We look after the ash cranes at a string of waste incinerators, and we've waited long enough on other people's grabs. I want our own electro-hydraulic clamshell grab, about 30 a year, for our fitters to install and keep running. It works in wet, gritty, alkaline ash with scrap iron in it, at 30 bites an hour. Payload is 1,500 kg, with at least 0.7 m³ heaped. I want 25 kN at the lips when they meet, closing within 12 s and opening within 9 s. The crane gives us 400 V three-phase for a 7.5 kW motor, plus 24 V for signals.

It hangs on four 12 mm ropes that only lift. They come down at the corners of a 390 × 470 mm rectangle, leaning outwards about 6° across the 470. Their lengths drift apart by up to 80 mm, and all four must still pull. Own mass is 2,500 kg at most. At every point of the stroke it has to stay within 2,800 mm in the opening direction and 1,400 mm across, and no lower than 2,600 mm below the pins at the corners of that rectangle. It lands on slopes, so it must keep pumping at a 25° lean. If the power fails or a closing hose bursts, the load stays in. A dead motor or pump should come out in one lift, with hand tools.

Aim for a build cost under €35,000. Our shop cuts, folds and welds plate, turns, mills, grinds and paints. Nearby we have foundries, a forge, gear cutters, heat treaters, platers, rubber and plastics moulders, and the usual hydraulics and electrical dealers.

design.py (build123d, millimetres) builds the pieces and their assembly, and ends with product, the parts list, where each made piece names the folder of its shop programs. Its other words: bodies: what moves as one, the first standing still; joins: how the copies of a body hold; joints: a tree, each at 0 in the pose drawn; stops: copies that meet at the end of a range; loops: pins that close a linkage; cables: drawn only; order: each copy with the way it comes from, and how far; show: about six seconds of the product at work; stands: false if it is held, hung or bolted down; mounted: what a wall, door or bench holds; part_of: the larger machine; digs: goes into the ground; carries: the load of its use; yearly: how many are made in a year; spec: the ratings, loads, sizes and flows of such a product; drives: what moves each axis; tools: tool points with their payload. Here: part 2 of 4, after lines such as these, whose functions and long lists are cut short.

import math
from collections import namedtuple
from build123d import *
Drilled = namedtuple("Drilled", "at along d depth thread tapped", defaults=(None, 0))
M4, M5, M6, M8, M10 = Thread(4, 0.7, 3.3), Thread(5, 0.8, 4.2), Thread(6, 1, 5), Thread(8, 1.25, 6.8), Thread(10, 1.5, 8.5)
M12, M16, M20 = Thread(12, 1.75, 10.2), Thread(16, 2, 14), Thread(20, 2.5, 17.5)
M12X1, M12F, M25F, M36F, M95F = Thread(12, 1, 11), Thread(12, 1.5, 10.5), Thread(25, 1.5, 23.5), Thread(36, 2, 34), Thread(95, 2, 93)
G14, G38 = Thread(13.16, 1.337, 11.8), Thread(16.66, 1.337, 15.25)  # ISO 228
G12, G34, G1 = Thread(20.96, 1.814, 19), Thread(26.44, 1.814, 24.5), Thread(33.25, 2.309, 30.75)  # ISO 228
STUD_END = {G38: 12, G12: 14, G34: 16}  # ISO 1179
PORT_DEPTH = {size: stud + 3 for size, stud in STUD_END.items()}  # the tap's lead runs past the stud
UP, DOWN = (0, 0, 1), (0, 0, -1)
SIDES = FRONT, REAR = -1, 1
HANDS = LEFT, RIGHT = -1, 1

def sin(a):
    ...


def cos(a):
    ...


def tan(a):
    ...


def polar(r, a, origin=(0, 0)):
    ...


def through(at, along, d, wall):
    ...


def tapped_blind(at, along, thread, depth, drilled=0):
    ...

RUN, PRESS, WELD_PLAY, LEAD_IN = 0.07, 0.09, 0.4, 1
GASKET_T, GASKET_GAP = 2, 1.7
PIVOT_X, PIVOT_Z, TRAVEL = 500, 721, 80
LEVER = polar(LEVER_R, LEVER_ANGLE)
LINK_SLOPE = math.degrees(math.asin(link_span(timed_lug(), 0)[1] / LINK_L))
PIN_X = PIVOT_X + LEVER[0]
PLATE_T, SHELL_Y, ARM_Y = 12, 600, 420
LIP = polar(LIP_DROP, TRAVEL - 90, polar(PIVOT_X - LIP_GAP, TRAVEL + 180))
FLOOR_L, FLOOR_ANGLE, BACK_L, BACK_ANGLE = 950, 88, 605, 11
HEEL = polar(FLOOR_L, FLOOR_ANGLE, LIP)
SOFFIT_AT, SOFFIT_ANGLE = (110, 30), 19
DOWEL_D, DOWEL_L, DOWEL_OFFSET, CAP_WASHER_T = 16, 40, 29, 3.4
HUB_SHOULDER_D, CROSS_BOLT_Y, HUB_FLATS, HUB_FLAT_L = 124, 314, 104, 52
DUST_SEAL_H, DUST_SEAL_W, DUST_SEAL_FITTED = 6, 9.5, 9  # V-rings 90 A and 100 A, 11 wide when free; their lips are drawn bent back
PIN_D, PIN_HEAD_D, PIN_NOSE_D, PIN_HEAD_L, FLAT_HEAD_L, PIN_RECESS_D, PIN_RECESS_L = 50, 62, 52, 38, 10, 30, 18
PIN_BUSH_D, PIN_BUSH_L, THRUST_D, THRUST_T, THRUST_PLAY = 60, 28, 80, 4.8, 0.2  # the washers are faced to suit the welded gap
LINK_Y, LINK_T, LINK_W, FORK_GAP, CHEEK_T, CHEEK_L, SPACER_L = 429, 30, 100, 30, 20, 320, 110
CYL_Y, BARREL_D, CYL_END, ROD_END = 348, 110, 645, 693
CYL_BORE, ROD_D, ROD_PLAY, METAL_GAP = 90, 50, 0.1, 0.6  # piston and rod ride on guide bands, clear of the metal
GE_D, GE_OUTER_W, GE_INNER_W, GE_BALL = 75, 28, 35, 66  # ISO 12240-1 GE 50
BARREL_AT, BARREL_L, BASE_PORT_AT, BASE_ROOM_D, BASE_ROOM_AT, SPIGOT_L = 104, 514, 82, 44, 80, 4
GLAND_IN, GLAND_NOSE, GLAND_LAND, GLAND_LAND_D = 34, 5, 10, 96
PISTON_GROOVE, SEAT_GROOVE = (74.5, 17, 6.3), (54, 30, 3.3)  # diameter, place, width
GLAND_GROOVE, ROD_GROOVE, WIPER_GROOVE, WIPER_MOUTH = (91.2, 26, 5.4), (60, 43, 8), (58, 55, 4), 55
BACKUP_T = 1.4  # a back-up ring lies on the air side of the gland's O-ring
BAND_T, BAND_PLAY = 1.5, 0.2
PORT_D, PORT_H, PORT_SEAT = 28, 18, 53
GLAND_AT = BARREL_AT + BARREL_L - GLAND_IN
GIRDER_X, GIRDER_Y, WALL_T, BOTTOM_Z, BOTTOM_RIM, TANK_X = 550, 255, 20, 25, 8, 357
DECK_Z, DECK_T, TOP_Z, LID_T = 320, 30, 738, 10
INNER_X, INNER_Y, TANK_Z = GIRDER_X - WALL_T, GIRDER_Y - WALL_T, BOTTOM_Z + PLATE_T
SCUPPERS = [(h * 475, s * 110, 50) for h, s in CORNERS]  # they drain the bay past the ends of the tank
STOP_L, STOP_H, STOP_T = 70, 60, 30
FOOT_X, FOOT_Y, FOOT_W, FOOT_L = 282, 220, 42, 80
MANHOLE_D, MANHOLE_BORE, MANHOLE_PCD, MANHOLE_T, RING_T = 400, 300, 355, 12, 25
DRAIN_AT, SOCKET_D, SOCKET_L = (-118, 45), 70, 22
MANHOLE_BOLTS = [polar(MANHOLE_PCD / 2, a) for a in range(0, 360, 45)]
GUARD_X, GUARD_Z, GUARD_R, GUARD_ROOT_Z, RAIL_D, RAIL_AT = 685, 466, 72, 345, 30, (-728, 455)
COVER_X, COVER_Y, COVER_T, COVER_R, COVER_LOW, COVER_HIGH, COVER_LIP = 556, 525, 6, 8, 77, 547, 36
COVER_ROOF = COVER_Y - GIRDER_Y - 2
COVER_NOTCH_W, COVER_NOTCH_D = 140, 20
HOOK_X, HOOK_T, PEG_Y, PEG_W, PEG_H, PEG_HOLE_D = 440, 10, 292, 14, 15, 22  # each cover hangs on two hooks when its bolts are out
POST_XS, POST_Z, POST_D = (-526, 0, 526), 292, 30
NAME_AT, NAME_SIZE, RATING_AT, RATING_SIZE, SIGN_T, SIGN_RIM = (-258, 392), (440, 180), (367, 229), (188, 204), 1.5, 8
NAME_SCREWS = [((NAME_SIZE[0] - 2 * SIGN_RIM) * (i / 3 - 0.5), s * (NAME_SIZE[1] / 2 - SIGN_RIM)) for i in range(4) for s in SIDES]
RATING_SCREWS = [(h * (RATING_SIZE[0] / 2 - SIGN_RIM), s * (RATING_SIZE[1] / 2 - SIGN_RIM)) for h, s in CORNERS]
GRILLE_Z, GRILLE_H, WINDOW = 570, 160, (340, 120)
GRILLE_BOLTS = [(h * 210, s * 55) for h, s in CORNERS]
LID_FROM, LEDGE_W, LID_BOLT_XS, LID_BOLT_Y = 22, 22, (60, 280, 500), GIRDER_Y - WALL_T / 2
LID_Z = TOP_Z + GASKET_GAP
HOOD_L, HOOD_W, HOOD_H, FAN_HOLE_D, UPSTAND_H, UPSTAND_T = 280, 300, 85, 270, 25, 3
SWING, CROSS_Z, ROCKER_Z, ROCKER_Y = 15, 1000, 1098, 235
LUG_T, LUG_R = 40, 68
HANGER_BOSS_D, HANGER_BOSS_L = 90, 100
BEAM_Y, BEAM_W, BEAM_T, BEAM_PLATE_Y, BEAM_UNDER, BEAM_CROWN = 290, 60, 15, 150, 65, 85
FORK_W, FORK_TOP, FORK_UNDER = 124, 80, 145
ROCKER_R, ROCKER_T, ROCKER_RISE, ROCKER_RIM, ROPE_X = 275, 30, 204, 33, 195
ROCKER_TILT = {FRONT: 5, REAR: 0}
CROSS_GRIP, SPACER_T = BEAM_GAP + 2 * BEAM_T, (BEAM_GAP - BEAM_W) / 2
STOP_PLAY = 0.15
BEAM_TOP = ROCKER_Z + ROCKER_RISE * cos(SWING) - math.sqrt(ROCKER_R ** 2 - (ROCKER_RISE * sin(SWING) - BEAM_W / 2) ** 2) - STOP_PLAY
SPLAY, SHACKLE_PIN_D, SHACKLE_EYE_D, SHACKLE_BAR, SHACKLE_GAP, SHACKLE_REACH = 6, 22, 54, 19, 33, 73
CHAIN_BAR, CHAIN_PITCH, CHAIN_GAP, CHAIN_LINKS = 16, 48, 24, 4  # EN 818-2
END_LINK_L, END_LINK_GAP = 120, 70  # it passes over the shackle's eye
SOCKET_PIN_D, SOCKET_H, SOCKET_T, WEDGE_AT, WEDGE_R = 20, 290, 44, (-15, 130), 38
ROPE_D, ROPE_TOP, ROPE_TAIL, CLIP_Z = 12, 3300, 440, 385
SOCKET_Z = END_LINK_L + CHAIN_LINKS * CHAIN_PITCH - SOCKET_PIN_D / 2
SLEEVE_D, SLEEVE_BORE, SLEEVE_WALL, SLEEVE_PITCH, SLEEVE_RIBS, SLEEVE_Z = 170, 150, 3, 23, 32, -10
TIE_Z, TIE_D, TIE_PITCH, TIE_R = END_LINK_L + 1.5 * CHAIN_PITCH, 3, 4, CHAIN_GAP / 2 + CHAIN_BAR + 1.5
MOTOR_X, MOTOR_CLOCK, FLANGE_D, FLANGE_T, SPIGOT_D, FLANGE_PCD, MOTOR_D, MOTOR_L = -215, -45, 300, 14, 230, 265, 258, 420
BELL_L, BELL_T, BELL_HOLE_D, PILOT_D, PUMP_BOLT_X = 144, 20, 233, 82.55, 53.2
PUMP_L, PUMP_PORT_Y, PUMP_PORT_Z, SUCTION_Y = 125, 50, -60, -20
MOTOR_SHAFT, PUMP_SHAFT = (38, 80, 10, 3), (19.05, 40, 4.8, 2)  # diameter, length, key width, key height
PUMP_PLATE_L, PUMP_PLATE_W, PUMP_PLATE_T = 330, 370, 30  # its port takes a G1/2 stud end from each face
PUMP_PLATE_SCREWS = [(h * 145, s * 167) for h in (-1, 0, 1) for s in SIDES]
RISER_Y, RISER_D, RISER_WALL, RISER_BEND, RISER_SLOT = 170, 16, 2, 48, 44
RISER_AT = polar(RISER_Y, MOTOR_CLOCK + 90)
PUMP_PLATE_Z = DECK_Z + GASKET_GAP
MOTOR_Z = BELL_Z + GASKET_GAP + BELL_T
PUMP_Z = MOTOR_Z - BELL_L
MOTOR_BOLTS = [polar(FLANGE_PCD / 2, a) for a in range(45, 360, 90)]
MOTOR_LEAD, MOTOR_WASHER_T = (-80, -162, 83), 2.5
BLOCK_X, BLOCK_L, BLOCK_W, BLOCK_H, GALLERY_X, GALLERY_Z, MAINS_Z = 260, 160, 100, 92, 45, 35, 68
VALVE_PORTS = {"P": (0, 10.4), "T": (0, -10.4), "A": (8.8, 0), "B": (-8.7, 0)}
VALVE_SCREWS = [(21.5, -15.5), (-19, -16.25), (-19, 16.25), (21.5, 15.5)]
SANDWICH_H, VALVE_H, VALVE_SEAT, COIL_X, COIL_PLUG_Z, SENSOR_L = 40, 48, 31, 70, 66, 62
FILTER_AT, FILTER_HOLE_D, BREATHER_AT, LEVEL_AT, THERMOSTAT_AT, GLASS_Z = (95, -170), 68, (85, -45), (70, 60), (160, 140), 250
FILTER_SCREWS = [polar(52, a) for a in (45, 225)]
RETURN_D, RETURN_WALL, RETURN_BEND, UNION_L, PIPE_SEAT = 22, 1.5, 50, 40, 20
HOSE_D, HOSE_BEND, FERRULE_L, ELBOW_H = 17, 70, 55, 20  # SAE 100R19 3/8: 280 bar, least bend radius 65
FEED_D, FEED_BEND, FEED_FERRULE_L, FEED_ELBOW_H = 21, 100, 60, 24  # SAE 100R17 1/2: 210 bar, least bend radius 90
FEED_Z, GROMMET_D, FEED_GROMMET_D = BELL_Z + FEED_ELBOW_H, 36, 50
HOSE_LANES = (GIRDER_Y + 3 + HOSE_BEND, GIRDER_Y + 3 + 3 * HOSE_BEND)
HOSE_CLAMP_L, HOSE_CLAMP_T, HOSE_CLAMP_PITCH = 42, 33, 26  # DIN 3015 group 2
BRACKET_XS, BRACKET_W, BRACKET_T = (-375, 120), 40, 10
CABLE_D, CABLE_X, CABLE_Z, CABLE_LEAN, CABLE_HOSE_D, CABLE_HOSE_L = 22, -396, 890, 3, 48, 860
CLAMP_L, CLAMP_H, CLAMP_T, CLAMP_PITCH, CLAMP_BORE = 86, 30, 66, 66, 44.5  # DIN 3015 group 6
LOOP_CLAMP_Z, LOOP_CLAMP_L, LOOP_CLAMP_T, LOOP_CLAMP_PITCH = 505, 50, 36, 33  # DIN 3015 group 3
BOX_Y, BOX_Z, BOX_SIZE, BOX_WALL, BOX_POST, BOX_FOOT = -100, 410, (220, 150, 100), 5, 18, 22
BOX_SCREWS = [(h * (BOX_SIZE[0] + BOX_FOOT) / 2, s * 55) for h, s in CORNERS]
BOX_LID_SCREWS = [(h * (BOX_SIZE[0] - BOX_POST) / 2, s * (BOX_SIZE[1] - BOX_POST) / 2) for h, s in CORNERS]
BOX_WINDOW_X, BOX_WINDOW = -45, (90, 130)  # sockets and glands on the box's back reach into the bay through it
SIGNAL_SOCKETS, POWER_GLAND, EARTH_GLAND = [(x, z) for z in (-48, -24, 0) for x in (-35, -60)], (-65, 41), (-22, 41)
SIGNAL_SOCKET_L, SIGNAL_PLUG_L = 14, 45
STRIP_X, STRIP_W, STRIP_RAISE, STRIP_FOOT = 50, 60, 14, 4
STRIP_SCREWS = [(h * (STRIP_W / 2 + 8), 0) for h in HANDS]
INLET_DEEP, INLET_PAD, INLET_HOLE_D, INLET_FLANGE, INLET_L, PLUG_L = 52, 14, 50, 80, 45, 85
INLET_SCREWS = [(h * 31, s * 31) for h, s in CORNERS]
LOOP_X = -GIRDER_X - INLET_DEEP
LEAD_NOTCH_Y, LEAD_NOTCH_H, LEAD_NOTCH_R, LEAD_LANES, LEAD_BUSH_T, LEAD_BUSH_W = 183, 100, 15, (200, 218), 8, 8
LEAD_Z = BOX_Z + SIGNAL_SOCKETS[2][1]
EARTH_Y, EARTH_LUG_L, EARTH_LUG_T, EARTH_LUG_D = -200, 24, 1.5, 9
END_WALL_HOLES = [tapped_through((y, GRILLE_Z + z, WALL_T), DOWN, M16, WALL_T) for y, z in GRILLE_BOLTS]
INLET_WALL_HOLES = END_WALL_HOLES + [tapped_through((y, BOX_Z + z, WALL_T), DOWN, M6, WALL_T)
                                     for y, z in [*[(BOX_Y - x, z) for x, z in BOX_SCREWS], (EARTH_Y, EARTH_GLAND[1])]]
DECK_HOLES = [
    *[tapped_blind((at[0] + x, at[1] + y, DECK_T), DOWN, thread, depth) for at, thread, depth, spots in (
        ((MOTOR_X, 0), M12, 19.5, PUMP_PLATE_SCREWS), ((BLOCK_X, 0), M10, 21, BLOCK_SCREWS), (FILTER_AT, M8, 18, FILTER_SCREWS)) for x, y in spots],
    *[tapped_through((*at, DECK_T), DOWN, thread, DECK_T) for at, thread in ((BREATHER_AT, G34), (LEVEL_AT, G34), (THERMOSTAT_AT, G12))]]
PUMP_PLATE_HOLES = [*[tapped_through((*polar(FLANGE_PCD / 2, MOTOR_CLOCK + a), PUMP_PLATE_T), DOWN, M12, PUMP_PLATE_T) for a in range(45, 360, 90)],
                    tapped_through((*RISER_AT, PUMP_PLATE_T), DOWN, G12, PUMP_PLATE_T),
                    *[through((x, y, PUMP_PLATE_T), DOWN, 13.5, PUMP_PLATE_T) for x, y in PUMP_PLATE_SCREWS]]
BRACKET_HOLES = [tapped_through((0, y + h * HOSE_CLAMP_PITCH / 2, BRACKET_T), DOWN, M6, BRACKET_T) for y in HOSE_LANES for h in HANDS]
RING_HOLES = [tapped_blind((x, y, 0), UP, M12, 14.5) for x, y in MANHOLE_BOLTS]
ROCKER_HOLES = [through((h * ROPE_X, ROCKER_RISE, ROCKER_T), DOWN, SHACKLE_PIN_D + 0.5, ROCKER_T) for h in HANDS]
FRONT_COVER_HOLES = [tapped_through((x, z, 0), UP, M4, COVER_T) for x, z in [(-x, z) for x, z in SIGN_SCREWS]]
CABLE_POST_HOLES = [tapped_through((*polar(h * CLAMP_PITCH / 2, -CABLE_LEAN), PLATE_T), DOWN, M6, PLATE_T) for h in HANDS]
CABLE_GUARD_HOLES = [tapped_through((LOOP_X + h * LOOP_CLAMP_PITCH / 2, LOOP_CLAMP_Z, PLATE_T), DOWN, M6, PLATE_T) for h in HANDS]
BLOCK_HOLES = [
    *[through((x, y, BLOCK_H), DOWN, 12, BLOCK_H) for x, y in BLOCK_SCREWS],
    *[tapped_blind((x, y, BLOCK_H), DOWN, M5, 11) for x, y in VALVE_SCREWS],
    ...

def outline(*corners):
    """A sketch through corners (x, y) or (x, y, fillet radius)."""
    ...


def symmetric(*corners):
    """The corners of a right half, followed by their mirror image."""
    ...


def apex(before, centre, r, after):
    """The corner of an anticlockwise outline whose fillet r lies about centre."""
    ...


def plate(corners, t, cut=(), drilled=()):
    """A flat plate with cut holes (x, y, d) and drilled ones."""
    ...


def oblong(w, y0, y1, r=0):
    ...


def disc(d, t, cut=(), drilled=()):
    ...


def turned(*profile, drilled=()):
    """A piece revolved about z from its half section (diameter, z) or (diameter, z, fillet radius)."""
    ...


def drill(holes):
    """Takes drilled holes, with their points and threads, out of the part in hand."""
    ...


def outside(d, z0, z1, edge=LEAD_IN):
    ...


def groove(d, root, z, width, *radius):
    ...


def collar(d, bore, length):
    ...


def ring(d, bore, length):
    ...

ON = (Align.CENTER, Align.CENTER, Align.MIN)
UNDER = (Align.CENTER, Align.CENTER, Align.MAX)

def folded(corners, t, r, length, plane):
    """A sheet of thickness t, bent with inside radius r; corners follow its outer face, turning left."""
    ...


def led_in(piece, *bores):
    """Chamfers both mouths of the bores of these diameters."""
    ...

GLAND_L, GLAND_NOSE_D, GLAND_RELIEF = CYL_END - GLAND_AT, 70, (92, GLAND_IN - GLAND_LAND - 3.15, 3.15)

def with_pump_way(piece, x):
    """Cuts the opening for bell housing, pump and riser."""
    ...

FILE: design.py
def make_deck():
    return with_pump_way(plate(oblong(2 * INNER_X, -INNER_Y, INNER_Y), DECK_T, [(*FILTER_AT, FILTER_HOLE_D), *SCUPPERS], DECK_HOLES), MOTOR_X)


def end_wall(drilled, *windows):
    with BuildPart() as part:
        add(plate(oblong(2 * INNER_Y, DECK_Z - DECK_T - 10, TOP_Z), WALL_T, drilled=drilled))
        with BuildSketch():
            for at, size in (((0, GRILLE_Z), WINDOW), *windows):
                with Locations(at):
                    RectangleRounded(*size, 20)
        extrude(amount=WALL_T, mode=Mode.SUBTRACT)
    return part.part


def make_end_wall():
    return end_wall(END_WALL_HOLES)


def make_inlet_wall():
    return end_wall(INLET_WALL_HOLES, ((BOX_Y - BOX_WINDOW_X, BOX_Z), BOX_WINDOW))


def lead_notch(z, rim=0):
    low, high, edge = z - LEAD_NOTCH_H / 2 + rim, z + LEAD_NOTCH_H / 2 - rim, LEAD_NOTCH_Y + rim
    return [(INNER_Y - rim, low), (edge, low, LEAD_NOTCH_R - rim), (edge, high, LEAD_NOTCH_R - rim), (INNER_Y - rim, high)]


def make_lead_bush():
    """Keeps the six leads off the hanger plate's edges; their plugs pass through it."""
    with BuildPart() as part:
        with BuildSketch():
            add(outline(*lead_notch(0)[::-1]))
            add(outline(*lead_notch(0, LEAD_BUSH_W)[::-1]), mode=Mode.SUBTRACT)
        extrude(amount=LEAD_BUSH_T)
    return part.part


def make_hanger_plate():
    """A bulkhead that rises into the lug of the cross pivot, which is its origin; the leads pass its rear notch."""
    deck, top = DECK_Z - CROSS_Z, TOP_Z - CROSS_Z
    root = (LUG_R - top * sin(SWING)) / cos(SWING)
    return plate([(-INNER_Y, deck), (INNER_Y, deck), *lead_notch(LEAD_Z - CROSS_Z),
                  (INNER_Y, top), (root, top, 40), (0, LUG_R / sin(SWING), LUG_R), (-root, top, 40), (-INNER_Y, top)],
                 LUG_T, cut=[(0, 0, HANGER_BOSS_D + WELD_PLAY), (RISER_AT[1], FEED_Z - CROSS_Z, FEED_GROMMET_D)])


def make_hanger_boss():
    return collar(HANGER_BOSS_D, PIN_BUSH_D, HANGER_BOSS_L)


def make_lid_ledge():
    return plate(oblong(LEDGE_W, -INNER_Y, INNER_Y), LID_T)


def make_hose_bracket():
    tip = HOSE_LANES[1] + HOSE_CLAMP_L / 2 + 4
    return plate(symmetric((BRACKET_W / 2, GIRDER_Y), (BRACKET_W / 2, tip, 8)), BRACKET_T, drilled=BRACKET_HOLES)


def make_cover_hook():
    """The cover's roof lies on y = 0, with the peg through it."""
    near, far = PEG_Y - PEG_W / 2, PEG_Y + PEG_W / 2
    return plate([(GIRDER_Y, 0), (GIRDER_Y, -50), (far + 12, -14, 5), (far + 12, 0), (far, 0), (far, PEG_H, 5), (near, PEG_H, 5), (near, 0)], HOOK_T)


def make_stop_pad():
    return plate(oblong(STOP_L, -STOP_H / 2, STOP_H / 2, 5), STOP_T)


def make_foot_pad():
    return plate(oblong(FOOT_W, -FOOT_L / 2, FOOT_L / 2, 3), PLATE_T)


POST_L = COVER_Y - COVER_T - GIRDER_Y
POST_HOLE = tapped_blind((0, 0, POST_L), DOWN, M16, 26)


def make_cover_post():
    return turned((0, 0), *outside(POST_D, 0, POST_L), (0, POST_L), drilled=[POST_HOLE])


def make_plug_guard(drilled=()):
    top, root = (-GIRDER_X, GUARD_Z + GUARD_R + 4), (-GIRDER_X, GUARD_ROOT_Z)
    return plate([top, apex(top, (-GUARD_X, GUARD_Z), GUARD_R, root), root], PLATE_T, drilled=drilled)


def make_cable_guard():
    return make_plug_guard(CABLE_GUARD_HOLES)


RAIL_L = 2 * (GIRDER_Y - 4 - PLATE_T)


def make_guard_rail():
    return disc(RAIL_D, RAIL_L)


def make_manhole_ring():
    return disc(MANHOLE_D, RING_T, cut=[(0, 0, MANHOLE_BORE)], drilled=RING_HOLES)


MANHOLE_HOLES = [through((x, y, MANHOLE_T), DOWN, 13.5, MANHOLE_T) for x, y in MANHOLE_BOLTS]


def make_manhole_cover():
    return disc(MANHOLE_D, MANHOLE_T, cut=[(*DRAIN_AT, 36)], drilled=MANHOLE_HOLES)


def make_manhole_gasket():
    return disc(MANHOLE_D - 8, GASKET_T, cut=[(0, 0, MANHOLE_BORE + 4), *[(x, y, 13.5) for x, y in MANHOLE_BOLTS]])


def make_drain_socket():
    return turned(*outside(SOCKET_D, 0, SOCKET_L, 2), (G1.d, SOCKET_L), (G1.d, 0))


# ---------------------------------------------------------------- covers

def face_cover(side, drilled=()):
    """The outer face lies on z = 0, with the roof and the lip folded up; the notch clears the base pin."""
    with BuildPart() as part:
        add(folded([(COVER_LOW, COVER_LIP), (COVER_LOW, 0), (COVER_HIGH, 0), (COVER_HIGH, COVER_ROOF)], COVER_T, COVER_R, 2 * COVER_X, Plane.YZ))
        with Locations((-side * PIN_X, COVER_LOW, COVER_LIP)):
            Box(COVER_NOTCH_W, 4 * COVER_T, COVER_NOTCH_D, align=UNDER, mode=Mode.SUBTRACT)
        with Locations(*[(x, POST_Z) for x in POST_XS]):
            Cylinder(9, COVER_T, align=ON, mode=Mode.SUBTRACT)
        with Locations(*[(h * HOOK_X, COVER_HIGH, COVER_Y - PEG_Y) for h in HANDS]):
            Cylinder(PEG_HOLE_D / 2, 4 * COVER_T, rotation=(90, 0, 0), mode=Mode.SUBTRACT)
        drill(drilled)
    return part.part


def make_front_cover():
    return face_cover(FRONT, FRONT_COVER_HOLES)


def make_rear_cover():
    return face_cover(REAR)


def sign(size, screws):
    return plate(oblong(size[0], -size[1] / 2, size[1] / 2, 2), SIGN_T, cut=[(x, y, 4.5) for x, y in screws])


def make_name_plate():
    return sign(NAME_SIZE, NAME_SCREWS)


def make_rating_plate():
    return sign(RATING_SIZE, RATING_SCREWS)


def make_grille():
    with BuildPart() as part:
        add(plate(oblong(2 * INNER_Y - 4, -GRILLE_H / 2, GRILLE_H / 2, 10), COVER_T, cut=[(x, y, 18) for x, y in GRILLE_BOLTS]))
        with BuildSketch(), GridLocations(24, 0, 13, 1):
            SlotOverall(WINDOW[1] - 20, 10, rotation=90)
        extrude(amount=COVER_T, mode=Mode.SUBTRACT)
    return part.part


LID_OUTLINE = [(LID_FROM, -GIRDER_Y - 5), (GIRDER_X, -GIRDER_Y - 5, 5), (GIRDER_X, GIRDER_Y + 5, 5), (LID_FROM, GIRDER_Y + 5)]
LID_BOLTS = [(x, s * LID_BOLT_Y, 10) for x in LID_BOLT_XS for s in SIDES]


def make_valve_lid():
    return plate(LID_OUTLINE, LID_T, cut=LID_BOLTS)


def make_motor_lid():
    return plate(LID_OUTLINE, LID_T, cut=[*LID_BOLTS, (-MOTOR_X, 0, FAN_HOLE_D)])


def make_lid_gasket():
    with BuildPart() as part:
        add(plate([(LID_FROM, -GIRDER_Y), (GIRDER_X, -GIRDER_Y), (GIRDER_X, GIRDER_Y), (LID_FROM, GIRDER_Y)], GASKET_T, cut=LID_BOLTS))
        with Locations((LUG_T / 2 + LEDGE_W, 0)):
            Box(INNER_X - LUG_T / 2 - LEDGE_W, 2 * INNER_Y, GASKET_T, align=(Align.MIN, Align.CENTER, Align.MIN), mode=Mode.SUBTRACT)
    return part.part


def make_fan_upstand():
    """Keeps what lies on the lid out of the fan's hole."""
    return ring(FAN_HOLE_D + 2 * UPSTAND_T, FAN_HOLE_D, UPSTAND_H)


def make_fan_hood():
    return folded([(-HOOD_W / 2, HOOD_H), (-HOOD_W / 2, 0), (HOOD_W / 2, 0), (HOOD_W / 2, HOOD_H)], COVER_T, COVER_R, HOOD_L, Plane.YZ)


def make_cable_post():
    return plate(symmetric((36, LID_Z + LID_T - CABLE_Z), (36, -60), (48, -25), (48, 20, 8)), PLATE_T, drilled=CABLE_POST_HOLES)


# ---------------------------------------------------------------- hanger

BEAM_FLANK = [(170, BEAM_TOP - CROSS_Z), (45, BEAM_CROWN)]


def on_flank(y):
    (y0, z0), (y1, z1) = BEAM_FLANK
    return y, z0 + (y - y0) * (z1 - z0) / (y1 - y0)


def beam_root():
    """The slanted face meets the lug's flank at the end of the swing."""
    stop = [((LUG_R + STOP_PLAY - z * sin(2 * SWING)) / cos(2 * SWING), z) for z in (5, -BEAM_UNDER)]
    return [on_flank(stop[0][0]), *stop]


def make_beam_arm():
    return plate([*beam_root(), (BEAM_Y, -BEAM_UNDER, 40), (BEAM_Y, BEAM_TOP - CROSS_Z), (*BEAM_FLANK[0], 30)], BEAM_W)


def make_beam_spacer():
    return plate([*beam_root(), (BEAM_PLATE_Y, -BEAM_UNDER), on_flank(BEAM_PLATE_Y)], SPACER_T)


def make_beam_plate():
    return led_in(plate(symmetric((BEAM_PLATE_Y, -BEAM_UNDER), on_flank(BEAM_PLATE_Y), (*BEAM_FLANK[1], 80)), BEAM_T, cut=[(0, 0, PIN_D)]), PIN_D)


def make_fork_cheek():
    saddle, slot = BEAM_TOP - ROCKER_Z, (BEAM_W + WELD_PLAY) / 2  # the cut slot is dressed to the beam by hand
    return led_in(plate(symmetric((slot, saddle), (slot, -FORK_UNDER), (FORK_W / 2, -FORK_UNDER, 15), (FORK_W / 2, FORK_TOP, 55)),
                        CHEEK_T, cut=[(0, 0, PIN_D)]), PIN_D)


def make_rocker():
    with BuildPart() as part:
        with BuildSketch() as sketch:
            with Locations((0, ROCKER_RISE)):
                Circle(ROCKER_R)
            with Locations((0, ROCKER_RISE + ROCKER_RIM)):
                Rectangle(3 * ROCKER_R, ROCKER_R, align=(Align.CENTER, Align.MIN), mode=Mode.SUBTRACT)
            fillet(sketch.vertices().group_by(Axis.Y)[-1], 12)
            Circle(PIN_BUSH_D / 2, mode=Mode.SUBTRACT)
        extrude(amount=ROCKER_T)
        drill(ROCKER_HOLES)
    return led_in(part.part, PIN_BUSH_D)


# ---------------------------------------------------------------- power unit, made pieces

def make_manifold():
    return plate(oblong(BLOCK_L, -BLOCK_W / 2, BLOCK_W / 2), BLOCK_H, drilled=BLOCK_HOLES)


PUMP_PLATE = oblong(PUMP_PLATE_L, -PUMP_PLATE_W / 2, PUMP_PLATE_W / 2, 15)


def make_pump_plate():
    return plate(PUMP_PLATE, PUMP_PLATE_T, [(0, 0, BELL_HOLE_D)], PUMP_PLATE_HOLES)


def make_plate_gasket():
    return with_pump_way(plate(PUMP_PLATE, GASKET_T, cut=[(x, y, 14) for x, y in PUMP_PLATE_SCREWS]), 0)


def bent_pipe(d, wall, r, legs):
    """The corner is the origin; the pipe comes along +x and leaves along +y."""
    with BuildPart() as part:
        with BuildLine():
            FilletPolyline((-legs[0], 0), (0, 0), (0, legs[1]), radius=r)
        with BuildSketch(Plane.YZ.offset(-legs[0])):
            Circle(d / 2)
            Circle(d / 2 - wall, mode=Mode.SUBTRACT)
        sweep()
    return part.part


FILTER_FLANGE_T, FILTER_PORT_X = 10, 50
RISER = (RISER_D, RISER_WALL, RISER_BEND, (RISER_Y - PUMP_PORT_Y - PIPE_SEAT, PUMP_PLATE_Z - PUMP_Z - PUMP_PORT_Z - PIPE_SEAT))
RETURN = (RETURN_D, RETURN_WALL, RETURN_BEND, (BLOCK_X - FILTER_AT[0] - FILTER_PORT_X - PIPE_SEAT, -FILTER_AT[1] - BLOCK_W / 2 - PIPE_SEAT))


def make_riser_pipe():
    return bent_pipe(*RISER)


def make_return_pipe():
    return bent_pipe(*RETURN)


def make_bell_gasket():
    return disc(FLANGE_D, GASKET_T, cut=[(0, 0, BELL_HOLE_D), *[(x, y, 14) for x, y in MOTOR_BOLTS]])


# ---------------------------------------------------------------- bought: fasteners, seals, fittings

HEXAGONS = {8: (13, 5.3), 12: (18, 7.5), 16: (24, 10), 20: (30, 12.5)}
SOCKET_HEADS = {5: (8.5, 4), 6: (10, 5), 8: (13, 6), 10: (16, 8), 12: (18, 10), 20: (30, 17)}


def hexagon(across, z0, z1):
    tips = across / cos(30) + 0.1
    edge = (tips - across) / 2 * tan(30)
    with BuildPart() as part:
        with BuildSketch(Plane.XY.offset(z0)):
            RegularPolygon(across / 2, 6, major_radius=False)
        extrude(amount=z1 - z0)
        add(turned((0, z0), (tips, z0), (tips, z1 - edge), (across - 0.2, z1), (0, z1)), mode=Mode.INTERSECT)
    return part.part


def with_hexagon(piece, across, z0, z1, bore=0):
    with BuildPart() as part:
        add(piece)
        add(hexagon(across, z0, z1))
        if bore:
            Cylinder(bore / 2, 400, mode=Mode.SUBTRACT)
    return part.part


def with_socket(piece, across, top, depth):
    with BuildPart() as part:
        add(piece)
        with BuildSketch(Plane.XY.offset(top)):
            RegularPolygon(across / 2, 6, major_radius=False)
        extrude(amount=-depth, mode=Mode.SUBTRACT)
    return part.part


def shank(d, length):
    return [(0, -length), (d - 1, -length), (d, 0.5 - length), (d, 0)]


def hex_bolt(d, length):
    return with_hexagon(turned(*shank(d, length), (0, 0)), HEXAGONS[d][0], 0, HEXAGONS[d][1])


def cap_screw(d, length):
    head, key = SOCKET_HEADS[d]
    return with_socket(turned(*shank(d, length), (head, 0), (head, 0.9 * d), (head - 0.2 * d, d), (0, d)), key, d, 0.55 * d)


def button_screw(length):
    return with_socket(turned(*shank(4, length), (7.6, 0), (7.6, 0.3), (6.9, 0.9), (3.1, 2.2), (0, 2.2)), 2.5, 2.2, 1.5)


def make_cap_dowel():
    return turned((0, -DOWEL_L / 2), *outside(DOWEL_D + 0.015, -DOWEL_L / 2, DOWEL_L / 2), (0, DOWEL_L / 2))


def lock_nut(d):
    """All metal, with a squeezed crown."""
    across = HEXAGONS[d][0]
    return with_hexagon(turned((0, d / 2), (across - 1, d / 2), (across - 1, 0.75 * d), (across - 3, d), (0, d)), across, 0, 0.75 * d, bore=d)


def make_grease_nipple():
    return with_hexagon(turned(*shank(G14.d, 8), (8, 0), (8, 7), (4.8, 10), (6.5, 12.5), (4, 15), (0, 15)), 14, 0, 6)


def make_drain_plug():
    return with_socket(turned(*shank(G1.d, 16), (40, 0), (40, 5), (0, 5)), 17, 5, 11)


def make_adapter():
    """A stud adapter with the swivel nut and ferrule of its hose."""
    return with_hexagon(turned(*shank(G38.d, STUD_END[G38]), (21, 0), (21, FERRULE_L), (0, FERRULE_L)), 22, 0, 24, 9)


def union(thread, across, pipe):
    """A stud coupling with the cutting ring and nut of its pipe, ISO 8434-1."""
    stud = STUD_END[thread]
    return with_hexagon(turned((pipe - 4, -stud), *shank(thread.d, stud)[1:], (across - 2, 0), (across - 2, UNION_L), (pipe, UNION_L), (pipe, PIPE_SEAT),
                               (pipe - 4, PIPE_SEAT)), across, 0, 12, pipe - 4)


def elbow(thread, across, height, reach, bore):
    """It is set to its direction and locked by its nut; the hose's swivel nut and ferrule lie along x."""
    stud = STUD_END[thread]
    with BuildPart() as part:
        add(with_hexagon(turned(*shank(thread.d, stud), (across - 1, 0), (across - 1, height + across / 2), (0, height + across / 2)), across, 0, 7))
        with Locations(Plane.YZ), Locations((0, height)):
            Cylinder(across / 2 - 1, reach, align=ON)
        drill([Drilled((0, 0, -stud), UP, bore + 1, stud + height + 3), Drilled((reach, 0, height), (-1, 0, 0), bore, reach)])
    return part.part


def make_elbow():
    return elbow(G38, 22, ELBOW_H, FERRULE_L, 9)


def make_feed_elbow():
    return elbow(G12, 27, FEED_ELBOW_H, FEED_FERRULE_L, 11)


def o_ring(bore, cord):
    with BuildPart() as part:
        Torus((bore + cord) / 2, cord / 2)
    return part.part

def make_backup_ring():
    """Its scarf cut lets it open over the gland's thread."""
    with BuildPart() as part:
        add(ring(GLAND_LAND_D, GLAND_GROOVE[0], BACKUP_T))
        with Locations((GLAND_LAND_D / 2, 0, BACKUP_T / 2)):
            Box(10, 10, 0.2, rotation=(30, 0, 0), mode=Mode.SUBTRACT)
    return part.part


def make_piston_seal():
    root, _, width = PISTON_GROOVE
    return turned((root - 1, 0.5), (CYL_BORE + 1, 0.5), (CYL_BORE + 1, width - 0.5), (root - 1, width - 0.5))


def make_rod_seal():
    """A U-cup with its lips toward the oil."""
    root, _, width = ROD_GROOVE
    return turned((ROD_D - 1, 0), (ROD_D + 2, 0), ((ROD_D + root) / 2, 4), (root - 2, 0), (root + 0.8, 0), (root, width), (ROD_D, width))


def make_wiper():
    root, _, width = WIPER_GROOVE
    tip = GLAND_L - WIPER_GROOVE[1] + 1.5
    return turned((ROD_D + 2, 0.2), (root + 0.4, 0.2), (root + 0.4, width - 0.2), (WIPER_MOUTH - 0.6, width - 0.2), (ROD_D + 1.4, tip), (ROD_D - 1, tip))


def guide_band(bore, width):
    """A strip with a gap, which is sprung into its groove."""
    with BuildPart() as part:
        add(ring(bore + 2 * BAND_T, bore, width - BAND_PLAY))
        Box(bore, 2, width, align=(Align.MIN, Align.CENTER, Align.MIN), mode=Mode.SUBTRACT)
    return part.part


def v_ring(seat):
    rim = seat + 2 * DUST_SEAL_H
    return turned((seat - 1, 0), (rim - 2, 0), (rim - 2, 5), (rim - 7, 6), (rim, DUST_SEAL_W - 1), (rim - 2, DUST_SEAL_W), (seat - 1, 6.8))


def grommet(seat, wall, hose):
    """It is pushed in until its barb springs out behind the wall."""
    return turned((hose + 1, -4), (seat - 2, -4), (seat + 2, 0), (seat, 0), (seat, wall), (seat + 8, wall), (seat + 8, wall + 3), (hose + 1, wall + 3))


def make_bearing_race():
    with BuildPart() as part:
        Cylinder(GE_D / 2, GE_OUTER_W)
        Sphere(GE_BALL / 2 + 0.04, mode=Mode.SUBTRACT)
    return part.part


def make_bearing_ball():
    with BuildPart() as part:
        Sphere(GE_BALL / 2)
        Cylinder(GE_BALL, GE_INNER_W, mode=Mode.INTERSECT)
        Cylinder(PIN_D / 2, GE_INNER_W, mode=Mode.SUBTRACT)
    return part.part


# ---------------------------------------------------------------- bought: rope legs

def make_shackle():
    leg, crown = (SHACKLE_GAP + SHACKLE_BAR) / 2, SHACKLE_REACH - SHACKLE_GAP / 2
    with BuildPart() as part:
        with BuildLine(Plane.YZ):
            Line((-leg, 15), (-leg, crown))
            ThreePointArc((-leg, crown), (0, crown + leg), (leg, crown))
            Line((leg, crown), (leg, 15))
        with BuildSketch(Plane((0, -leg, 15))):
            Circle(SHACKLE_BAR / 2)
        sweep()
        with Locations(*[Plane.XZ.offset(s * leg) for s in SIDES]):
            Cylinder(SHACKLE_EYE_D / 2, SHACKLE_BAR + 1)
            Cylinder(SHACKLE_PIN_D / 2, SHACKLE_BAR + 1, mode=Mode.SUBTRACT)
    return part.part


SHACKLE_W = SHACKLE_GAP + 2 * SHACKLE_BAR + 1
SHACKLE_GRIP, SOCKET_GRIP = SHACKLE_W + 0.2, SOCKET_T + 0.2


def shoulder_bolt(d, grip, thread):
    return with_socket(turned(*shank(thread.d, grip + thread.d + 4)[:3], (thread.d, -grip), (d, -grip), (d, 0),
                              (d + 10, 0), (d + 10, 4), (d + 4, 7), (0, 7)), 12, 7, 8)


def chain_link(length, gap):
    with BuildPart() as link:
        with BuildSketch(Plane.XZ, mode=Mode.PRIVATE) as path:
            SlotOverall(length + CHAIN_BAR - 0.4, gap + CHAIN_BAR, rotation=90)
        with BuildSketch(Plane(((gap + CHAIN_BAR) / 2, 0, 0))):
            Circle(CHAIN_BAR / 2)
        sweep(path=path.sketch.wire())
    return link.part


def make_chain():
    """The long end link bears on z = 0."""
    link = chain_link(CHAIN_PITCH, CHAIN_GAP)
    with BuildPart() as part:
        add(chain_link(END_LINK_L, END_LINK_GAP).moved(Pos(0, 0, END_LINK_L / 2 - 0.2)))
        for k in range(1, CHAIN_LINKS + 1):
            add(link.moved(Pos(0, 0, END_LINK_L - CHAIN_PITCH / 2 - 0.2 + k * (CHAIN_PITCH + 0.1)) * Rot(0, 0, 90 * k)))
    return part.part


ROPE_MOUTH = [(0, SOCKET_H), (-ROPE_D - 2, SOCKET_H)]


def rope_loop(grow):
    """The rope's centre line round the wedge, grown on all sides: live mouth, three points of the arc, dead mouth."""
    live, dead = (ROPE_MOUTH[0][0] + grow, SOCKET_H), (ROPE_MOUTH[1][0] - grow, SOCKET_H)
    r = WEDGE_R + grow
    first, last = (polar(r, math.degrees(math.atan2(p[1] - WEDGE_AT[1], p[0] - WEDGE_AT[0]) + k * math.acos(r / math.dist(p, WEDGE_AT))), WEDGE_AT)
                   for p, k in ((live, -1), (dead, 1)))
    return live, first, polar(r, 270, WEDGE_AT), last, dead


def wedge_sketch(grow):
    live, first, under, last, dead = rope_loop(grow)
    with BuildSketch(Plane.XZ, mode=Mode.PRIVATE) as sketch:
        with BuildLine():
            Polyline(first, live, dead, last)
            ThreePointArc(last, under, first)
        make_face()
    return sketch.sketch


def make_rope_socket():
    with BuildPart() as part:
        with BuildSketch(Plane.XZ):
            add(outline((22, -22, 18), (41, WEDGE_AT[1], 150), (16, SOCKET_H), (-30, SOCKET_H), (-73, WEDGE_AT[1] - 10, 100), (-22, -22, 18)))
        extrude(amount=SOCKET_T / 2, both=True)
        extrude(wedge_sketch(ROPE_D / 2 + 0.2), amount=ROPE_D / 2 + 0.05, both=True, mode=Mode.SUBTRACT)
        Box(200, CHAIN_BAR + 4, 2 * (WEDGE_AT[1] - WEDGE_R / 2), mode=Mode.SUBTRACT)
        Cylinder(SOCKET_PIN_D / 2, SOCKET_T, rotation=(90, 0, 0), mode=Mode.SUBTRACT)
    return part.part


def make_rope_wedge():
    with BuildPart() as part:
        extrude(wedge_sketch(-ROPE_D / 2 - 0.2), amount=ROPE_D / 2 + 0.05, both=True)
        split(bisect_by=Plane.XY.offset(SOCKET_H - 25), keep=Keep.BOTTOM)
    return part.part


def rope(hand, side):
    """The lower end of a hoist rope, up to where the crane takes over."""
    live, first, under, last, dead = rope_loop(0)
    with BuildPart() as part:
        with BuildLine(Plane.XZ):
            FilletPolyline((dead[0], ROPE_TAIL), dead, last, radius=ROPE_D)
            ThreePointArc(last, under, first)
            FilletPolyline(first, live, (live[0], ROPE_TOP), radius=ROPE_D)
        with BuildSketch(Plane((dead[0], 0, ROPE_TAIL))):
            Circle(ROPE_D / 2)
        sweep()
        split(bisect_by=Plane(socket(hand, side).inverse() * GIRDER * Pos(0, 0, ROPE_TOP)), keep=Keep.BOTTOM)
    return part.part


def make_rope_clip():
    with BuildPart() as part:
        with BuildSketch():
            with Locations((ROPE_MOUTH[1][0] / 2, 0)):
                RectangleRounded(48, 40, 12)
            with Locations(*[(x, 0) for x, _ in ROPE_MOUTH]):
                Circle(ROPE_D / 2, mode=Mode.SUBTRACT)
        extrude(amount=14, both=True)
        with BuildSketch(Plane.YZ.offset(10)), GridLocations(24, 0, 2, 1):
            RegularPolygon(8, 6)
        extrude(amount=18)
    return part.part


def make_rope_sleeve():
    wall = SLEEVE_BORE / 2 + SLEEVE_WALL
    with BuildPart() as part:
        with BuildSketch(Plane.XZ):
            with Locations((SLEEVE_BORE / 2, 0)):
                Rectangle(SLEEVE_WALL, SLEEVE_RIBS * SLEEVE_PITCH, align=Align.MIN)
            with Locations(*[((wall + SLEEVE_D / 2) / 2 - 1, (k + 0.5) * SLEEVE_PITCH) for k in range(SLEEVE_RIBS)]):
                Circle((SLEEVE_D / 2 - wall) / 2 + 1)
        revolve(axis=Axis.Z)
        with Locations(Plane.YZ), Locations(*[(-TIE_R, TIE_Z - SLEEVE_Z + h * TIE_PITCH / 2, h * SLEEVE_D / 2) for h in HANDS]):
            Cylinder(TIE_D / 2 + 0.05, SLEEVE_D / 2, mode=Mode.SUBTRACT)
    return part.part


def make_sleeve_tie():
    """A wire through the sleeve, wound once round the middle link."""
    end, rise = SLEEVE_D / 2, TIE_PITCH / 2
    with BuildPart() as part:
        with BuildLine():
            coil = Helix(TIE_PITCH, TIE_PITCH, TIE_R, mode=Mode.PRIVATE).moved(Pos(0, 0, -rise) * Rot(0, 0, -90))
            Spline(*[coil @ (k / 24) for k in range(25)], tangents=((1, 0, 0), (1, 0, 0)))
            for h in HANDS:
                FilletPolyline((0, -TIE_R, h * rise), (h * end, -TIE_R, h * rise), (h * end, -TIE_R, 25), radius=TIE_D)
        with BuildSketch(Plane((-end, -TIE_R, 25))):
            Circle(TIE_D / 2)
        sweep()
    return part.part


# ---------------------------------------------------------------- bought: power unit

def make_motor():
    with BuildPart() as part:
        add(turned((0, -4), (SPIGOT_D - 0.05, -4), (SPIGOT_D - 0.05, 0), (FLANGE_D, 0), (FLANGE_D, FLANGE_T), (190, FLANGE_T), (216, 50),
                   (216, 330), (MOTOR_D, 330), (MOTOR_D, MOTOR_L - 20), (MOTOR_D - 40, MOTOR_L), (0, MOTOR_L)))
        with BuildSketch(Plane.XY.offset(55)), PolarLocations(116, 32):
            Rectangle(22, 4)
        extrude(amount=275)
        with BuildSketch(Plane.XY.offset(FLANGE_T + 1)), PolarLocations(138, 4, 45):
            Rectangle(40, 120)
        extrude(amount=MOTOR_L, mode=Mode.SUBTRACT)
        with Locations((0, MOTOR_LEAD[1] + 15, MOTOR_LEAD[2])):
            Box(110, 96, 110)
        with Locations(Plane.YZ), Locations(MOTOR_LEAD[1:]):
            Cylinder(15, -MOTOR_LEAD[0], align=UNDER)
        with Locations(Plane.XZ), Locations(*[(h * 138, 290) for h in HANDS]):
            Cylinder(34, 14)  # lifting eyes
            Cylinder(10, 14, mode=Mode.SUBTRACT)
        add(turned((0, -4), (40.06, -4), (40.06, 90), (131, 90), (131, 290), (40.06, 290), (40.06, 350), (216, 350), (216, 410), (0, 410)), mode=Mode.SUBTRACT)
        with BuildSketch(Plane.XY.offset(MOTOR_L)), GridLocations(16, 0, 9, 1):
            Rectangle(8, 140)
        extrude(amount=-22, mode=Mode.SUBTRACT)
        with Locations(*MOTOR_BOLTS):
            Cylinder(7.25, FLANGE_T, align=ON, mode=Mode.SUBTRACT)
    return part.part


def keyed(shaft, z0, z1, play=0):
    d, _, width, height = shaft
    with BuildPart() as part:
        with BuildSketch(Plane.XY.offset(z0)):
            Circle(d / 2)
            Rectangle(d / 2 + height + play, width, align=(Align.MIN, Align.CENTER))
        extrude(amount=z1 - z0)
    return part.part


def make_motor_rotor():
    with BuildPart() as part:
        add(turned((0, 0), (40, 0), (40, 90.2), (130, 90.2), (130, 289.8), (40, 289.8), (40, 360), (200, 360), (200, 364), (40, 364), (40, 395), (0, 395)))
        add(keyed(MOTOR_SHAFT, -MOTOR_SHAFT[1], 0))
        with BuildSketch(Plane.XY.offset(364)), PolarLocations(68, 7):
            Rectangle(60, 3)
        extrude(amount=35)
    return part.part


BELL_FLOOR = 15


def make_bell_housing():
    with BuildPart() as part:
        add(turned((SPIGOT_D, 0), (SPIGOT_D, -5), (210, -5), (210, -45), (130, BELL_FLOOR - BELL_L), (PILOT_D, BELL_FLOOR - BELL_L), (PILOT_D, -BELL_L),
                   (145, -BELL_L), (SPIGOT_D, -48), (SPIGOT_D, -BELL_T), (FLANGE_D, -BELL_T), (FLANGE_D, 0)))
        with Locations(*MOTOR_BOLTS):
            Cylinder(7, BELL_T, align=UNDER, mode=Mode.SUBTRACT)
        with Locations(*[(h * PUMP_BOLT_X, 0, -BELL_L) for h in HANDS]):
            Cylinder(M10.d / 2, BELL_FLOOR, align=ON, mode=Mode.SUBTRACT)
    return part.part


def make_coupling():
    with BuildPart() as part:
        add(turned((0, -136), (65, -136), (65, -46), (0, -46)))
        add(keyed(MOTOR_SHAFT, -MOTOR_SHAFT[1], 0, 0.3), mode=Mode.SUBTRACT)
        add(keyed(PUMP_SHAFT, -BELL_L, PUMP_SHAFT[1] - BELL_L, 0.3), mode=Mode.SUBTRACT)
    return part.part


PUMP_FLANGE_T = 12
PUMP_PORTS = [Drilled((0, SUCTION_Y, -PUMP_L), UP, 20, 55, G1, 18), Drilled((0, PUMP_PORT_Y, PUMP_PORT_Z), (0, -1, 0), 16, 35, G12, 18)]


def make_pump():
    with BuildPart() as part:
        with BuildSketch():
            RectangleRounded(84, 2 * PUMP_PORT_Y, 16)
        extrude(amount=-PUMP_L)
        with BuildSketch():
            SlotCenterToCenter(2 * PUMP_BOLT_X, 26)
        extrude(amount=-PUMP_FLANGE_T)
        Cylinder(PILOT_D / 2 - 0.03, 6, align=ON)
        with Locations(*[(h * PUMP_BOLT_X, 0) for h in HANDS]):
            Cylinder(5.5, PUMP_FLANGE_T, align=UNDER, mode=Mode.SUBTRACT)
        add(turned((0, -95), (PUMP_SHAFT[0] + 0.06, -95), *groove(PUMP_SHAFT[0] + 0.06, 40.2, -78.1, 36.2), (PUMP_SHAFT[0] + 0.06, 6), (0, 6)), mode=Mode.SUBTRACT)
        drill(PUMP_PORTS)
    return part.part


def make_pump_shaft():
    d = PUMP_SHAFT[0]
    with BuildPart() as part:
        add(turned((0, -94), (d, -94), *groove(d, 40, -78, 36), (d, 12), (0, 12)))
        add(keyed(PUMP_SHAFT, 12, PUMP_SHAFT[1]))
    return part.part


def make_strainer():
    """A flat can that lies just over the tank's floor."""
    return with_hexagon(turned((24, -15), (G1.d, -15), (G1.d, 14), (130, 14), (130, 50), (0, 50), (0, 45), (24, 45)), 41, 0, 14, bore=24)


def valve_body(length, height):
    with BuildPart() as part:
        Box(length, 46, height, align=ON)
        with Locations(*VALVE_SCREWS):
            Cylinder(2.75, height, align=ON, mode=Mode.SUBTRACT)
    return part.part


def ported(piece, depth):
    with BuildPart() as part:
        add(piece)
        with Locations(*VALVE_PORTS.values()):
            Cylinder(3.75, depth, align=ON, mode=Mode.SUBTRACT)
    return part.part


def make_relief_valve():
    with BuildPart() as part:
        add(valve_body(80, SANDWICH_H))
        cartridge = with_hexagon(turned((0, 0), (20, 0), (20, 45), (10, 45), (10, 62), (0, 62)), 24, 0, 14)
        add(cartridge.moved(Pos(40, 0, SANDWICH_H / 2) * Rot(0, 90, 0)))
    return ported(part.part, SANDWICH_H)


TIE_ROD_L = 160


def make_valve_screw():
    return with_socket(turned(*shank(M5.d, TIE_ROD_L), (8.5, 0), (8.5, 15), (0, 15)), 4, 15, 4)


def make_throttle_valve():
    with BuildPart() as part:
        add(valve_body(80, SANDWICH_H))
        needle = with_hexagon(turned((0, 40), (10, 40), (10, 74), (0, 74)), 22, 40, 56)
        for h in HANDS:
            add(needle.moved(Pos(0, 0, SANDWICH_H / 2) * Rot(0, h * 90, 0)))
    return ported(part.part, SANDWICH_H)


def make_lock_valve():
    with BuildPart() as part:
        add(valve_body(90, SANDWICH_H))
        for h in HANDS:
            add(hexagon(22, 45, 53).moved(Pos(0, 0, SANDWICH_H / 2) * Rot(0, h * 90, 0)))
    return ported(part.part, SANDWICH_H)


def make_directional_valve():
    with BuildPart() as part:
        add(valve_body(76, VALVE_H))
        with Locations(*[(x, y, VALVE_SEAT) for x, y in VALVE_SCREWS]):
            Cylinder(4.75, VALVE_H, align=ON, mode=Mode.SUBTRACT)
        with Locations(*[Pos(h * COIL_X, 0, 24) * Rot(0, 90, 0) for h in HANDS]):
            Cylinder(22, 64)
        with Locations(*[(h * COIL_X, 0, COIL_PLUG_Z + 14) for h in HANDS]):
            Box(28, 40, 48, align=UNDER)
    return ported(part.part, 15)


def make_return_filter():
    with BuildPart() as part:
        add(turned((20, -220), (28, -220), (28, -150), (FILTER_HOLE_D - 3, -140), (FILTER_HOLE_D - 3, 0), (82, 0), (82, 95), (40, 105), (0, 105),
                   (0, 88), (56, 88), (56, -135), (20, -145)))
        with BuildSketch():
            SlotCenterToCenter(math.dist(*FILTER_SCREWS), 24, rotation=45)
            Circle(35, mode=Mode.SUBTRACT)
            with Locations(*FILTER_SCREWS):
                Circle(4.5, mode=Mode.SUBTRACT)
        extrude(amount=FILTER_FLANGE_T)
        with Locations(Plane.YZ.offset(FILTER_PORT_X)), Locations((0, MAINS_Z)):
            Cylinder(20, 18, align=UNDER)
        drill([Drilled((FILTER_PORT_X, 0, MAINS_Z), (-1, 0, 0), 20, 30, G34, PORT_DEPTH[G34])])
    return part.part


def make_breather():
    return with_hexagon(turned(*shank(G34.d, 14), (26, 0), (26, 40), (60, 40), (60, 78), (48, 86), (0, 86)), 32, 0, 10)


SWITCH_HEAD_D, LEVEL_LEAD_Z = 36, BOX_Z + SIGNAL_SOCKETS[0][1] - 12


def tank_switch(thread, across, stem, height):
    return with_hexagon(turned(*stem, (8, -14), (thread.d, -14), (thread.d, 0), (20, 0), (20, height - 16), (SWITCH_HEAD_D, height - 16),
                               (SWITCH_HEAD_D, height + 14), (0, height + 14)), across, 0, 12)


def make_level_switch():
    return tank_switch(G34, 32, [(0, -150), (8, -150), *groove(8, 23, -140, 30)], LEVEL_LEAD_Z - DECK_Z)


def make_thermostat():
    return tank_switch(G12, 27, [(0, -200), (8, -200)], LEAD_Z - DECK_Z)


def make_pressure_sensor():
    return with_hexagon(turned(*shank(G14.d, 11), (20, 0), (20, SENSOR_L + 10), (0, SENSOR_L + 10)), 22, 0, 10)


# ---------------------------------------------------------------- bought: electrics

INLET_FACE = Plane((-BOX_SIZE[0] / 2, 0, INLET_DEEP), x_dir=UP, z_dir=(-1, 0, 0))
BOX_HOLES = [*[tapped_blind((x, y, BOX_SIZE[2]), DOWN, M6, 12) for x, y in BOX_LID_SCREWS],
             *[tapped_blind((STRIP_X + x, y, STRIP_RAISE), DOWN, M4, 6) for x, y in STRIP_SCREWS],
             *[tapped_blind(tuple(INLET_FACE.from_local_coords(p)), (1, 0, 0), M6, 10, 11) for p in INLET_SCREWS],
             *[tapped_blind((*p, 0), UP, thread, BOX_WALL, BOX_WALL + 0.5)
               for spots, thread in (([*SIGNAL_SOCKETS, EARTH_GLAND], M12F), ([POWER_GLAND], M25F)) for p in spots]]


def box_rim():
    length, width, _ = BOX_SIZE
    with BuildSketch(mode=Mode.PRIVATE) as sketch:
        RectangleRounded(length, width, 8)
        Rectangle(length - 2 * BOX_WALL, width - 2 * BOX_POST, mode=Mode.SUBTRACT)
        Rectangle(length - 2 * BOX_POST, width - 2 * BOX_WALL, mode=Mode.SUBTRACT)
    return sketch.sketch


def make_terminal_box():
    """Its back lies on z = 0. Every screw hole is blind or outside the seal."""
    length, width, depth = BOX_SIZE
    with BuildPart() as part:
        add(plate(oblong(length + 2 * BOX_FOOT, -width / 2, width / 2, 6), BOX_WALL, cut=[(x, y, 6.6) for x, y in BOX_SCREWS]))
        extrude(box_rim(), amount=depth)
        with Locations((STRIP_X, 0)):
            Box(STRIP_W + 28, 40, STRIP_RAISE, align=ON)
        with Locations(INLET_FACE):
            Box(INLET_FLANGE, INLET_FLANGE, INLET_PAD, align=UNDER)
            Cylinder(INLET_HOLE_D / 2, INLET_PAD, align=UNDER, mode=Mode.SUBTRACT)
        drill(BOX_HOLES)
    return part.part


def make_terminal_seal():
    with BuildPart() as part:
        with BuildSketch():
            add(box_rim())
            with Locations(*BOX_LID_SCREWS):
                Circle(3.3, mode=Mode.SUBTRACT)
        extrude(amount=GASKET_T)
    return part.part


def make_terminal_lid():
    return plate(oblong(BOX_SIZE[0], -BOX_SIZE[1] / 2, BOX_SIZE[1] / 2, 8), BOX_WALL, cut=[(x, y, 6.6) for x, y in BOX_LID_SCREWS])


def make_terminal_strip():
    with BuildPart() as part:
        Box(STRIP_W, 104, 62, align=ON)
        add(plate(oblong(STRIP_W + 28, -20, 20, 4), STRIP_FOOT, cut=[(x, y, 4.5) for x, y in STRIP_SCREWS]))
        with BuildSketch(Plane.XY.offset(62)), GridLocations(36, 7.5, 2, 13):
            Circle(2)
        extrude(amount=-4, mode=Mode.SUBTRACT)
    return part.part


def cable_gland(thread, across, bore):
    return with_hexagon(turned(*shank(thread.d, 8), (across - 1, 0), (across - 1, 17), (across - 5, 22), (0, 22)), across, 0, 5, bore)


def make_signal_socket():
    return with_hexagon(turned(*shank(M12F.d, 8), (12, 0), (12, SIGNAL_SOCKET_L), (0, SIGNAL_SOCKET_L)), 15, 0, 4)


def make_signal_plug():
    """Its nut screws over the socket, M12 x 1."""
    return turned((12, 6), (15, 6), (15, 20), (13, 21), (13, SIGNAL_PLUG_L - 6), (8, SIGNAL_PLUG_L), (0, SIGNAL_PLUG_L), (0, SIGNAL_SOCKET_L), (12, SIGNAL_SOCKET_L))


INLET_FLANGE_T = 6


def inlet_flange(t, bore):
    return plate(oblong(INLET_FLANGE, -INLET_FLANGE / 2, INLET_FLANGE / 2, 8), t, cut=[(0, 0, bore), *[(x, y, 6.6) for x, y in INLET_SCREWS]])


def make_power_inlet():
    with BuildPart() as part:
        add(inlet_flange(INLET_FLANGE_T, 40))
        add(turned((0, -INLET_PAD), (INLET_HOLE_D - 1, -INLET_PAD), (INLET_HOLE_D - 1, 0), (64, 0), (64, INLET_L), (0, INLET_L)))
    return part.part


def make_power_plug():
    return turned((0, 0), (72, 0), (72, 20), (62, 22), (56, 62), (38, 66), (36, PLUG_L), (0, PLUG_L))


def make_earth_lug():
    with BuildPart() as part:
        add(plate(oblong(12, -6, EARTH_LUG_L - 6, 5), EARTH_LUG_T, cut=[(0, 0, 6.4)]))
        with Locations(Pos(0, EARTH_LUG_L, EARTH_LUG_D / 2 + 0.5) * Rot(90, 0, 0)):
            Cylinder(EARTH_LUG_D / 2, 14, align=ON)
    return part.part


def make_cable_hose():
    """The clamp squeezes it onto the cable."""
    return turned((CABLE_D, 0), (CABLE_HOSE_D, 0), (CABLE_HOSE_D, CABLE_HOSE_L - 20), (CABLE_D + 8, CABLE_HOSE_L), (CABLE_D, CABLE_HOSE_L))


def clamp_half(length, t, pitch, bore, gap=0):
    with BuildPart() as part:
        add(plate(oblong(length, gap / 2, t / 2), CLAMP_H, cut=[(0, 0, bore)]))
        drill([through((h * pitch / 2, t / 2, CLAMP_H / 2), (0, -1, 0), 6.6, t / 2) for h in HANDS])
    return part.part


# ---------------------------------------------------------------- places

GIRDER = Pos(0, 0, PIVOT_Z)
BEAM = GIRDER * Pos(0, 0, CROSS_Z)
LINK = GIRDER * Pos(-PIN_X, 0, LEVER[1]) * Rot(0, -LINK_SLOPE, 0)
MOTOR = GIRDER * Pos(MOTOR_X, 0, MOTOR_Z) * Rot(0, 0, MOTOR_CLOCK)
PUMP = MOTOR * Pos(0, 0, -BELL_L)
BLOCK = GIRDER * Pos(BLOCK_X, 0, DECK_Z)
CLAMP = GIRDER * Pos(CABLE_X, 0, CABLE_Z) * Rot(0, CABLE_LEAN, 0)
FLOOR = Location(Plane((LIP[0], 0, LIP[1]), x_dir=(cos(FLOOR_ANGLE), 0, sin(FLOOR_ANGLE)), z_dir=(-sin(FLOOR_ANGLE), 0, cos(FLOOR_ANGLE))))
BACK = Location(Plane((HEEL[0], 0, HEEL[1]), x_dir=(0, 1, 0), z_dir=(-sin(BACK_ANGLE), 0, cos(BACK_ANGLE))))
SOFFIT = Pos(SOFFIT_AT[0], 0, SOFFIT_AT[1]) * Rot(0, -SOFFIT_ANGLE, 0) * Pos(0, 0, PLATE_T / 2)
FLIP = Rot(180, 0, 0)


def upright(side, y, t, x=0, z=0):
    """For a plate drawn in the front view, whose inner face lies y from the middle."""
    return Pos(x, side * (y + t / 2) + t / 2, z) * Rot(90, 0, 0)


def across(hand, x, t, y=0, z=0):
    """For a plate drawn in the end view, whose inner face lies x from the middle."""
    return Pos(hand * (x + t / 2) - t / 2, y, z) * Location(Plane.YZ)


def along_y(side, y, at=(0, 0), way=1, clock=0):
    """z points outward (way 1) or inward; clock is the angle of x in the front view."""
    return Location(Plane((at[0], side * y, at[1]), x_dir=(cos(clock), 0, sin(clock)), z_dir=(0, side * way, 0)))


def along_x(hand, x, y=0, z=0):
    return Location(Plane((hand * x, y, z), x_dir=UP, z_dir=(hand, 0, 0)))


def turn(hand):
    return Rot(0, 0, 90 - 90 * hand)


def shell(hand):
    return GIRDER * Pos(hand * PIVOT_X, 0, 0) * turn(hand)


def cylinder(side, length):
    """z runs along the cylinder, x points up."""
    return GIRDER * along_x(RIGHT, length - PIN_X, side * CYL_Y, LEVER[1])


def eye(hand, side):
    return GIRDER * Pos(hand * PIN_X, side * CYL_Y, LEVER[1]) * turn(-hand) * Rot(90, 0, 0)


def port(side, length, height):
    return GIRDER * Pos(length - PIN_X, side * CYL_Y, LEVER[1] + height)


def base_elbow(side):
    return port(side, BASE_PORT_AT, PORT_SEAT)


def head_elbow(side):
    return port(side, GLAND_AT, PORT_SEAT + PORT_H) * turn(LEFT)


def cross_bolt(hand, side, end):
    return shell(hand) * along_x(-end, HUB_FLATS / 2, hand * side * CROSS_BOLT_Y)


def rocker(side):
    return GIRDER * Pos(0, side * ROCKER_Y, ROCKER_Z) * Rot(0, ROCKER_TILT[side], 0)


def shackle(hand, side):
    return Pos((rocker(side) * Pos(hand * ROPE_X, 0, ROCKER_RISE)).position)


def leg(hand, side):
    return shackle(hand, side) * Pos(0, 0, SHACKLE_REACH - SHACKLE_GAP / 2) * Rot(-side * SPLAY, 0, 0) * Pos(0, 0, SHACKLE_GAP / 2) * turn(hand)


def socket(hand, side):
    return leg(hand, side) * Pos(0, 0, SOCKET_Z)


def clevis(hand, side):
    """The seat of the bolt's head; the bolts of the front and rear legs face each other."""
    return socket(hand, side) * along_y(hand * side, SOCKET_T / 2)


BOX = GIRDER * Location(Plane((-GIRDER_X, BOX_Y, BOX_Z), x_dir=(0, -1, 0), z_dir=(-1, 0, 0)))
BOX_LID = BOX * Pos(0, 0, BOX_SIZE[2] + GASKET_GAP)
INLET = BOX * Location(INLET_FACE) * Pos(0, 0, GASKET_GAP)
BOX_FLANGES = [(BOX, BOX_WALL, BOX_SCREWS), (INLET, INLET_FLANGE_T, INLET_SCREWS), (BOX_LID, BOX_WALL, BOX_LID_SCREWS)]
EARTH = GIRDER * across(RIGHT, -INNER_X, 0, EARTH_Y, BOX_Z + EARTH_GLAND[1]) * Rot(0, 0, -90)
LOOP_Y = (RAIL_L - LOOP_CLAMP_T) / 2
LOOP_CLAMP = GIRDER * Pos(LOOP_X, LOOP_Y, LOOP_CLAMP_Z)
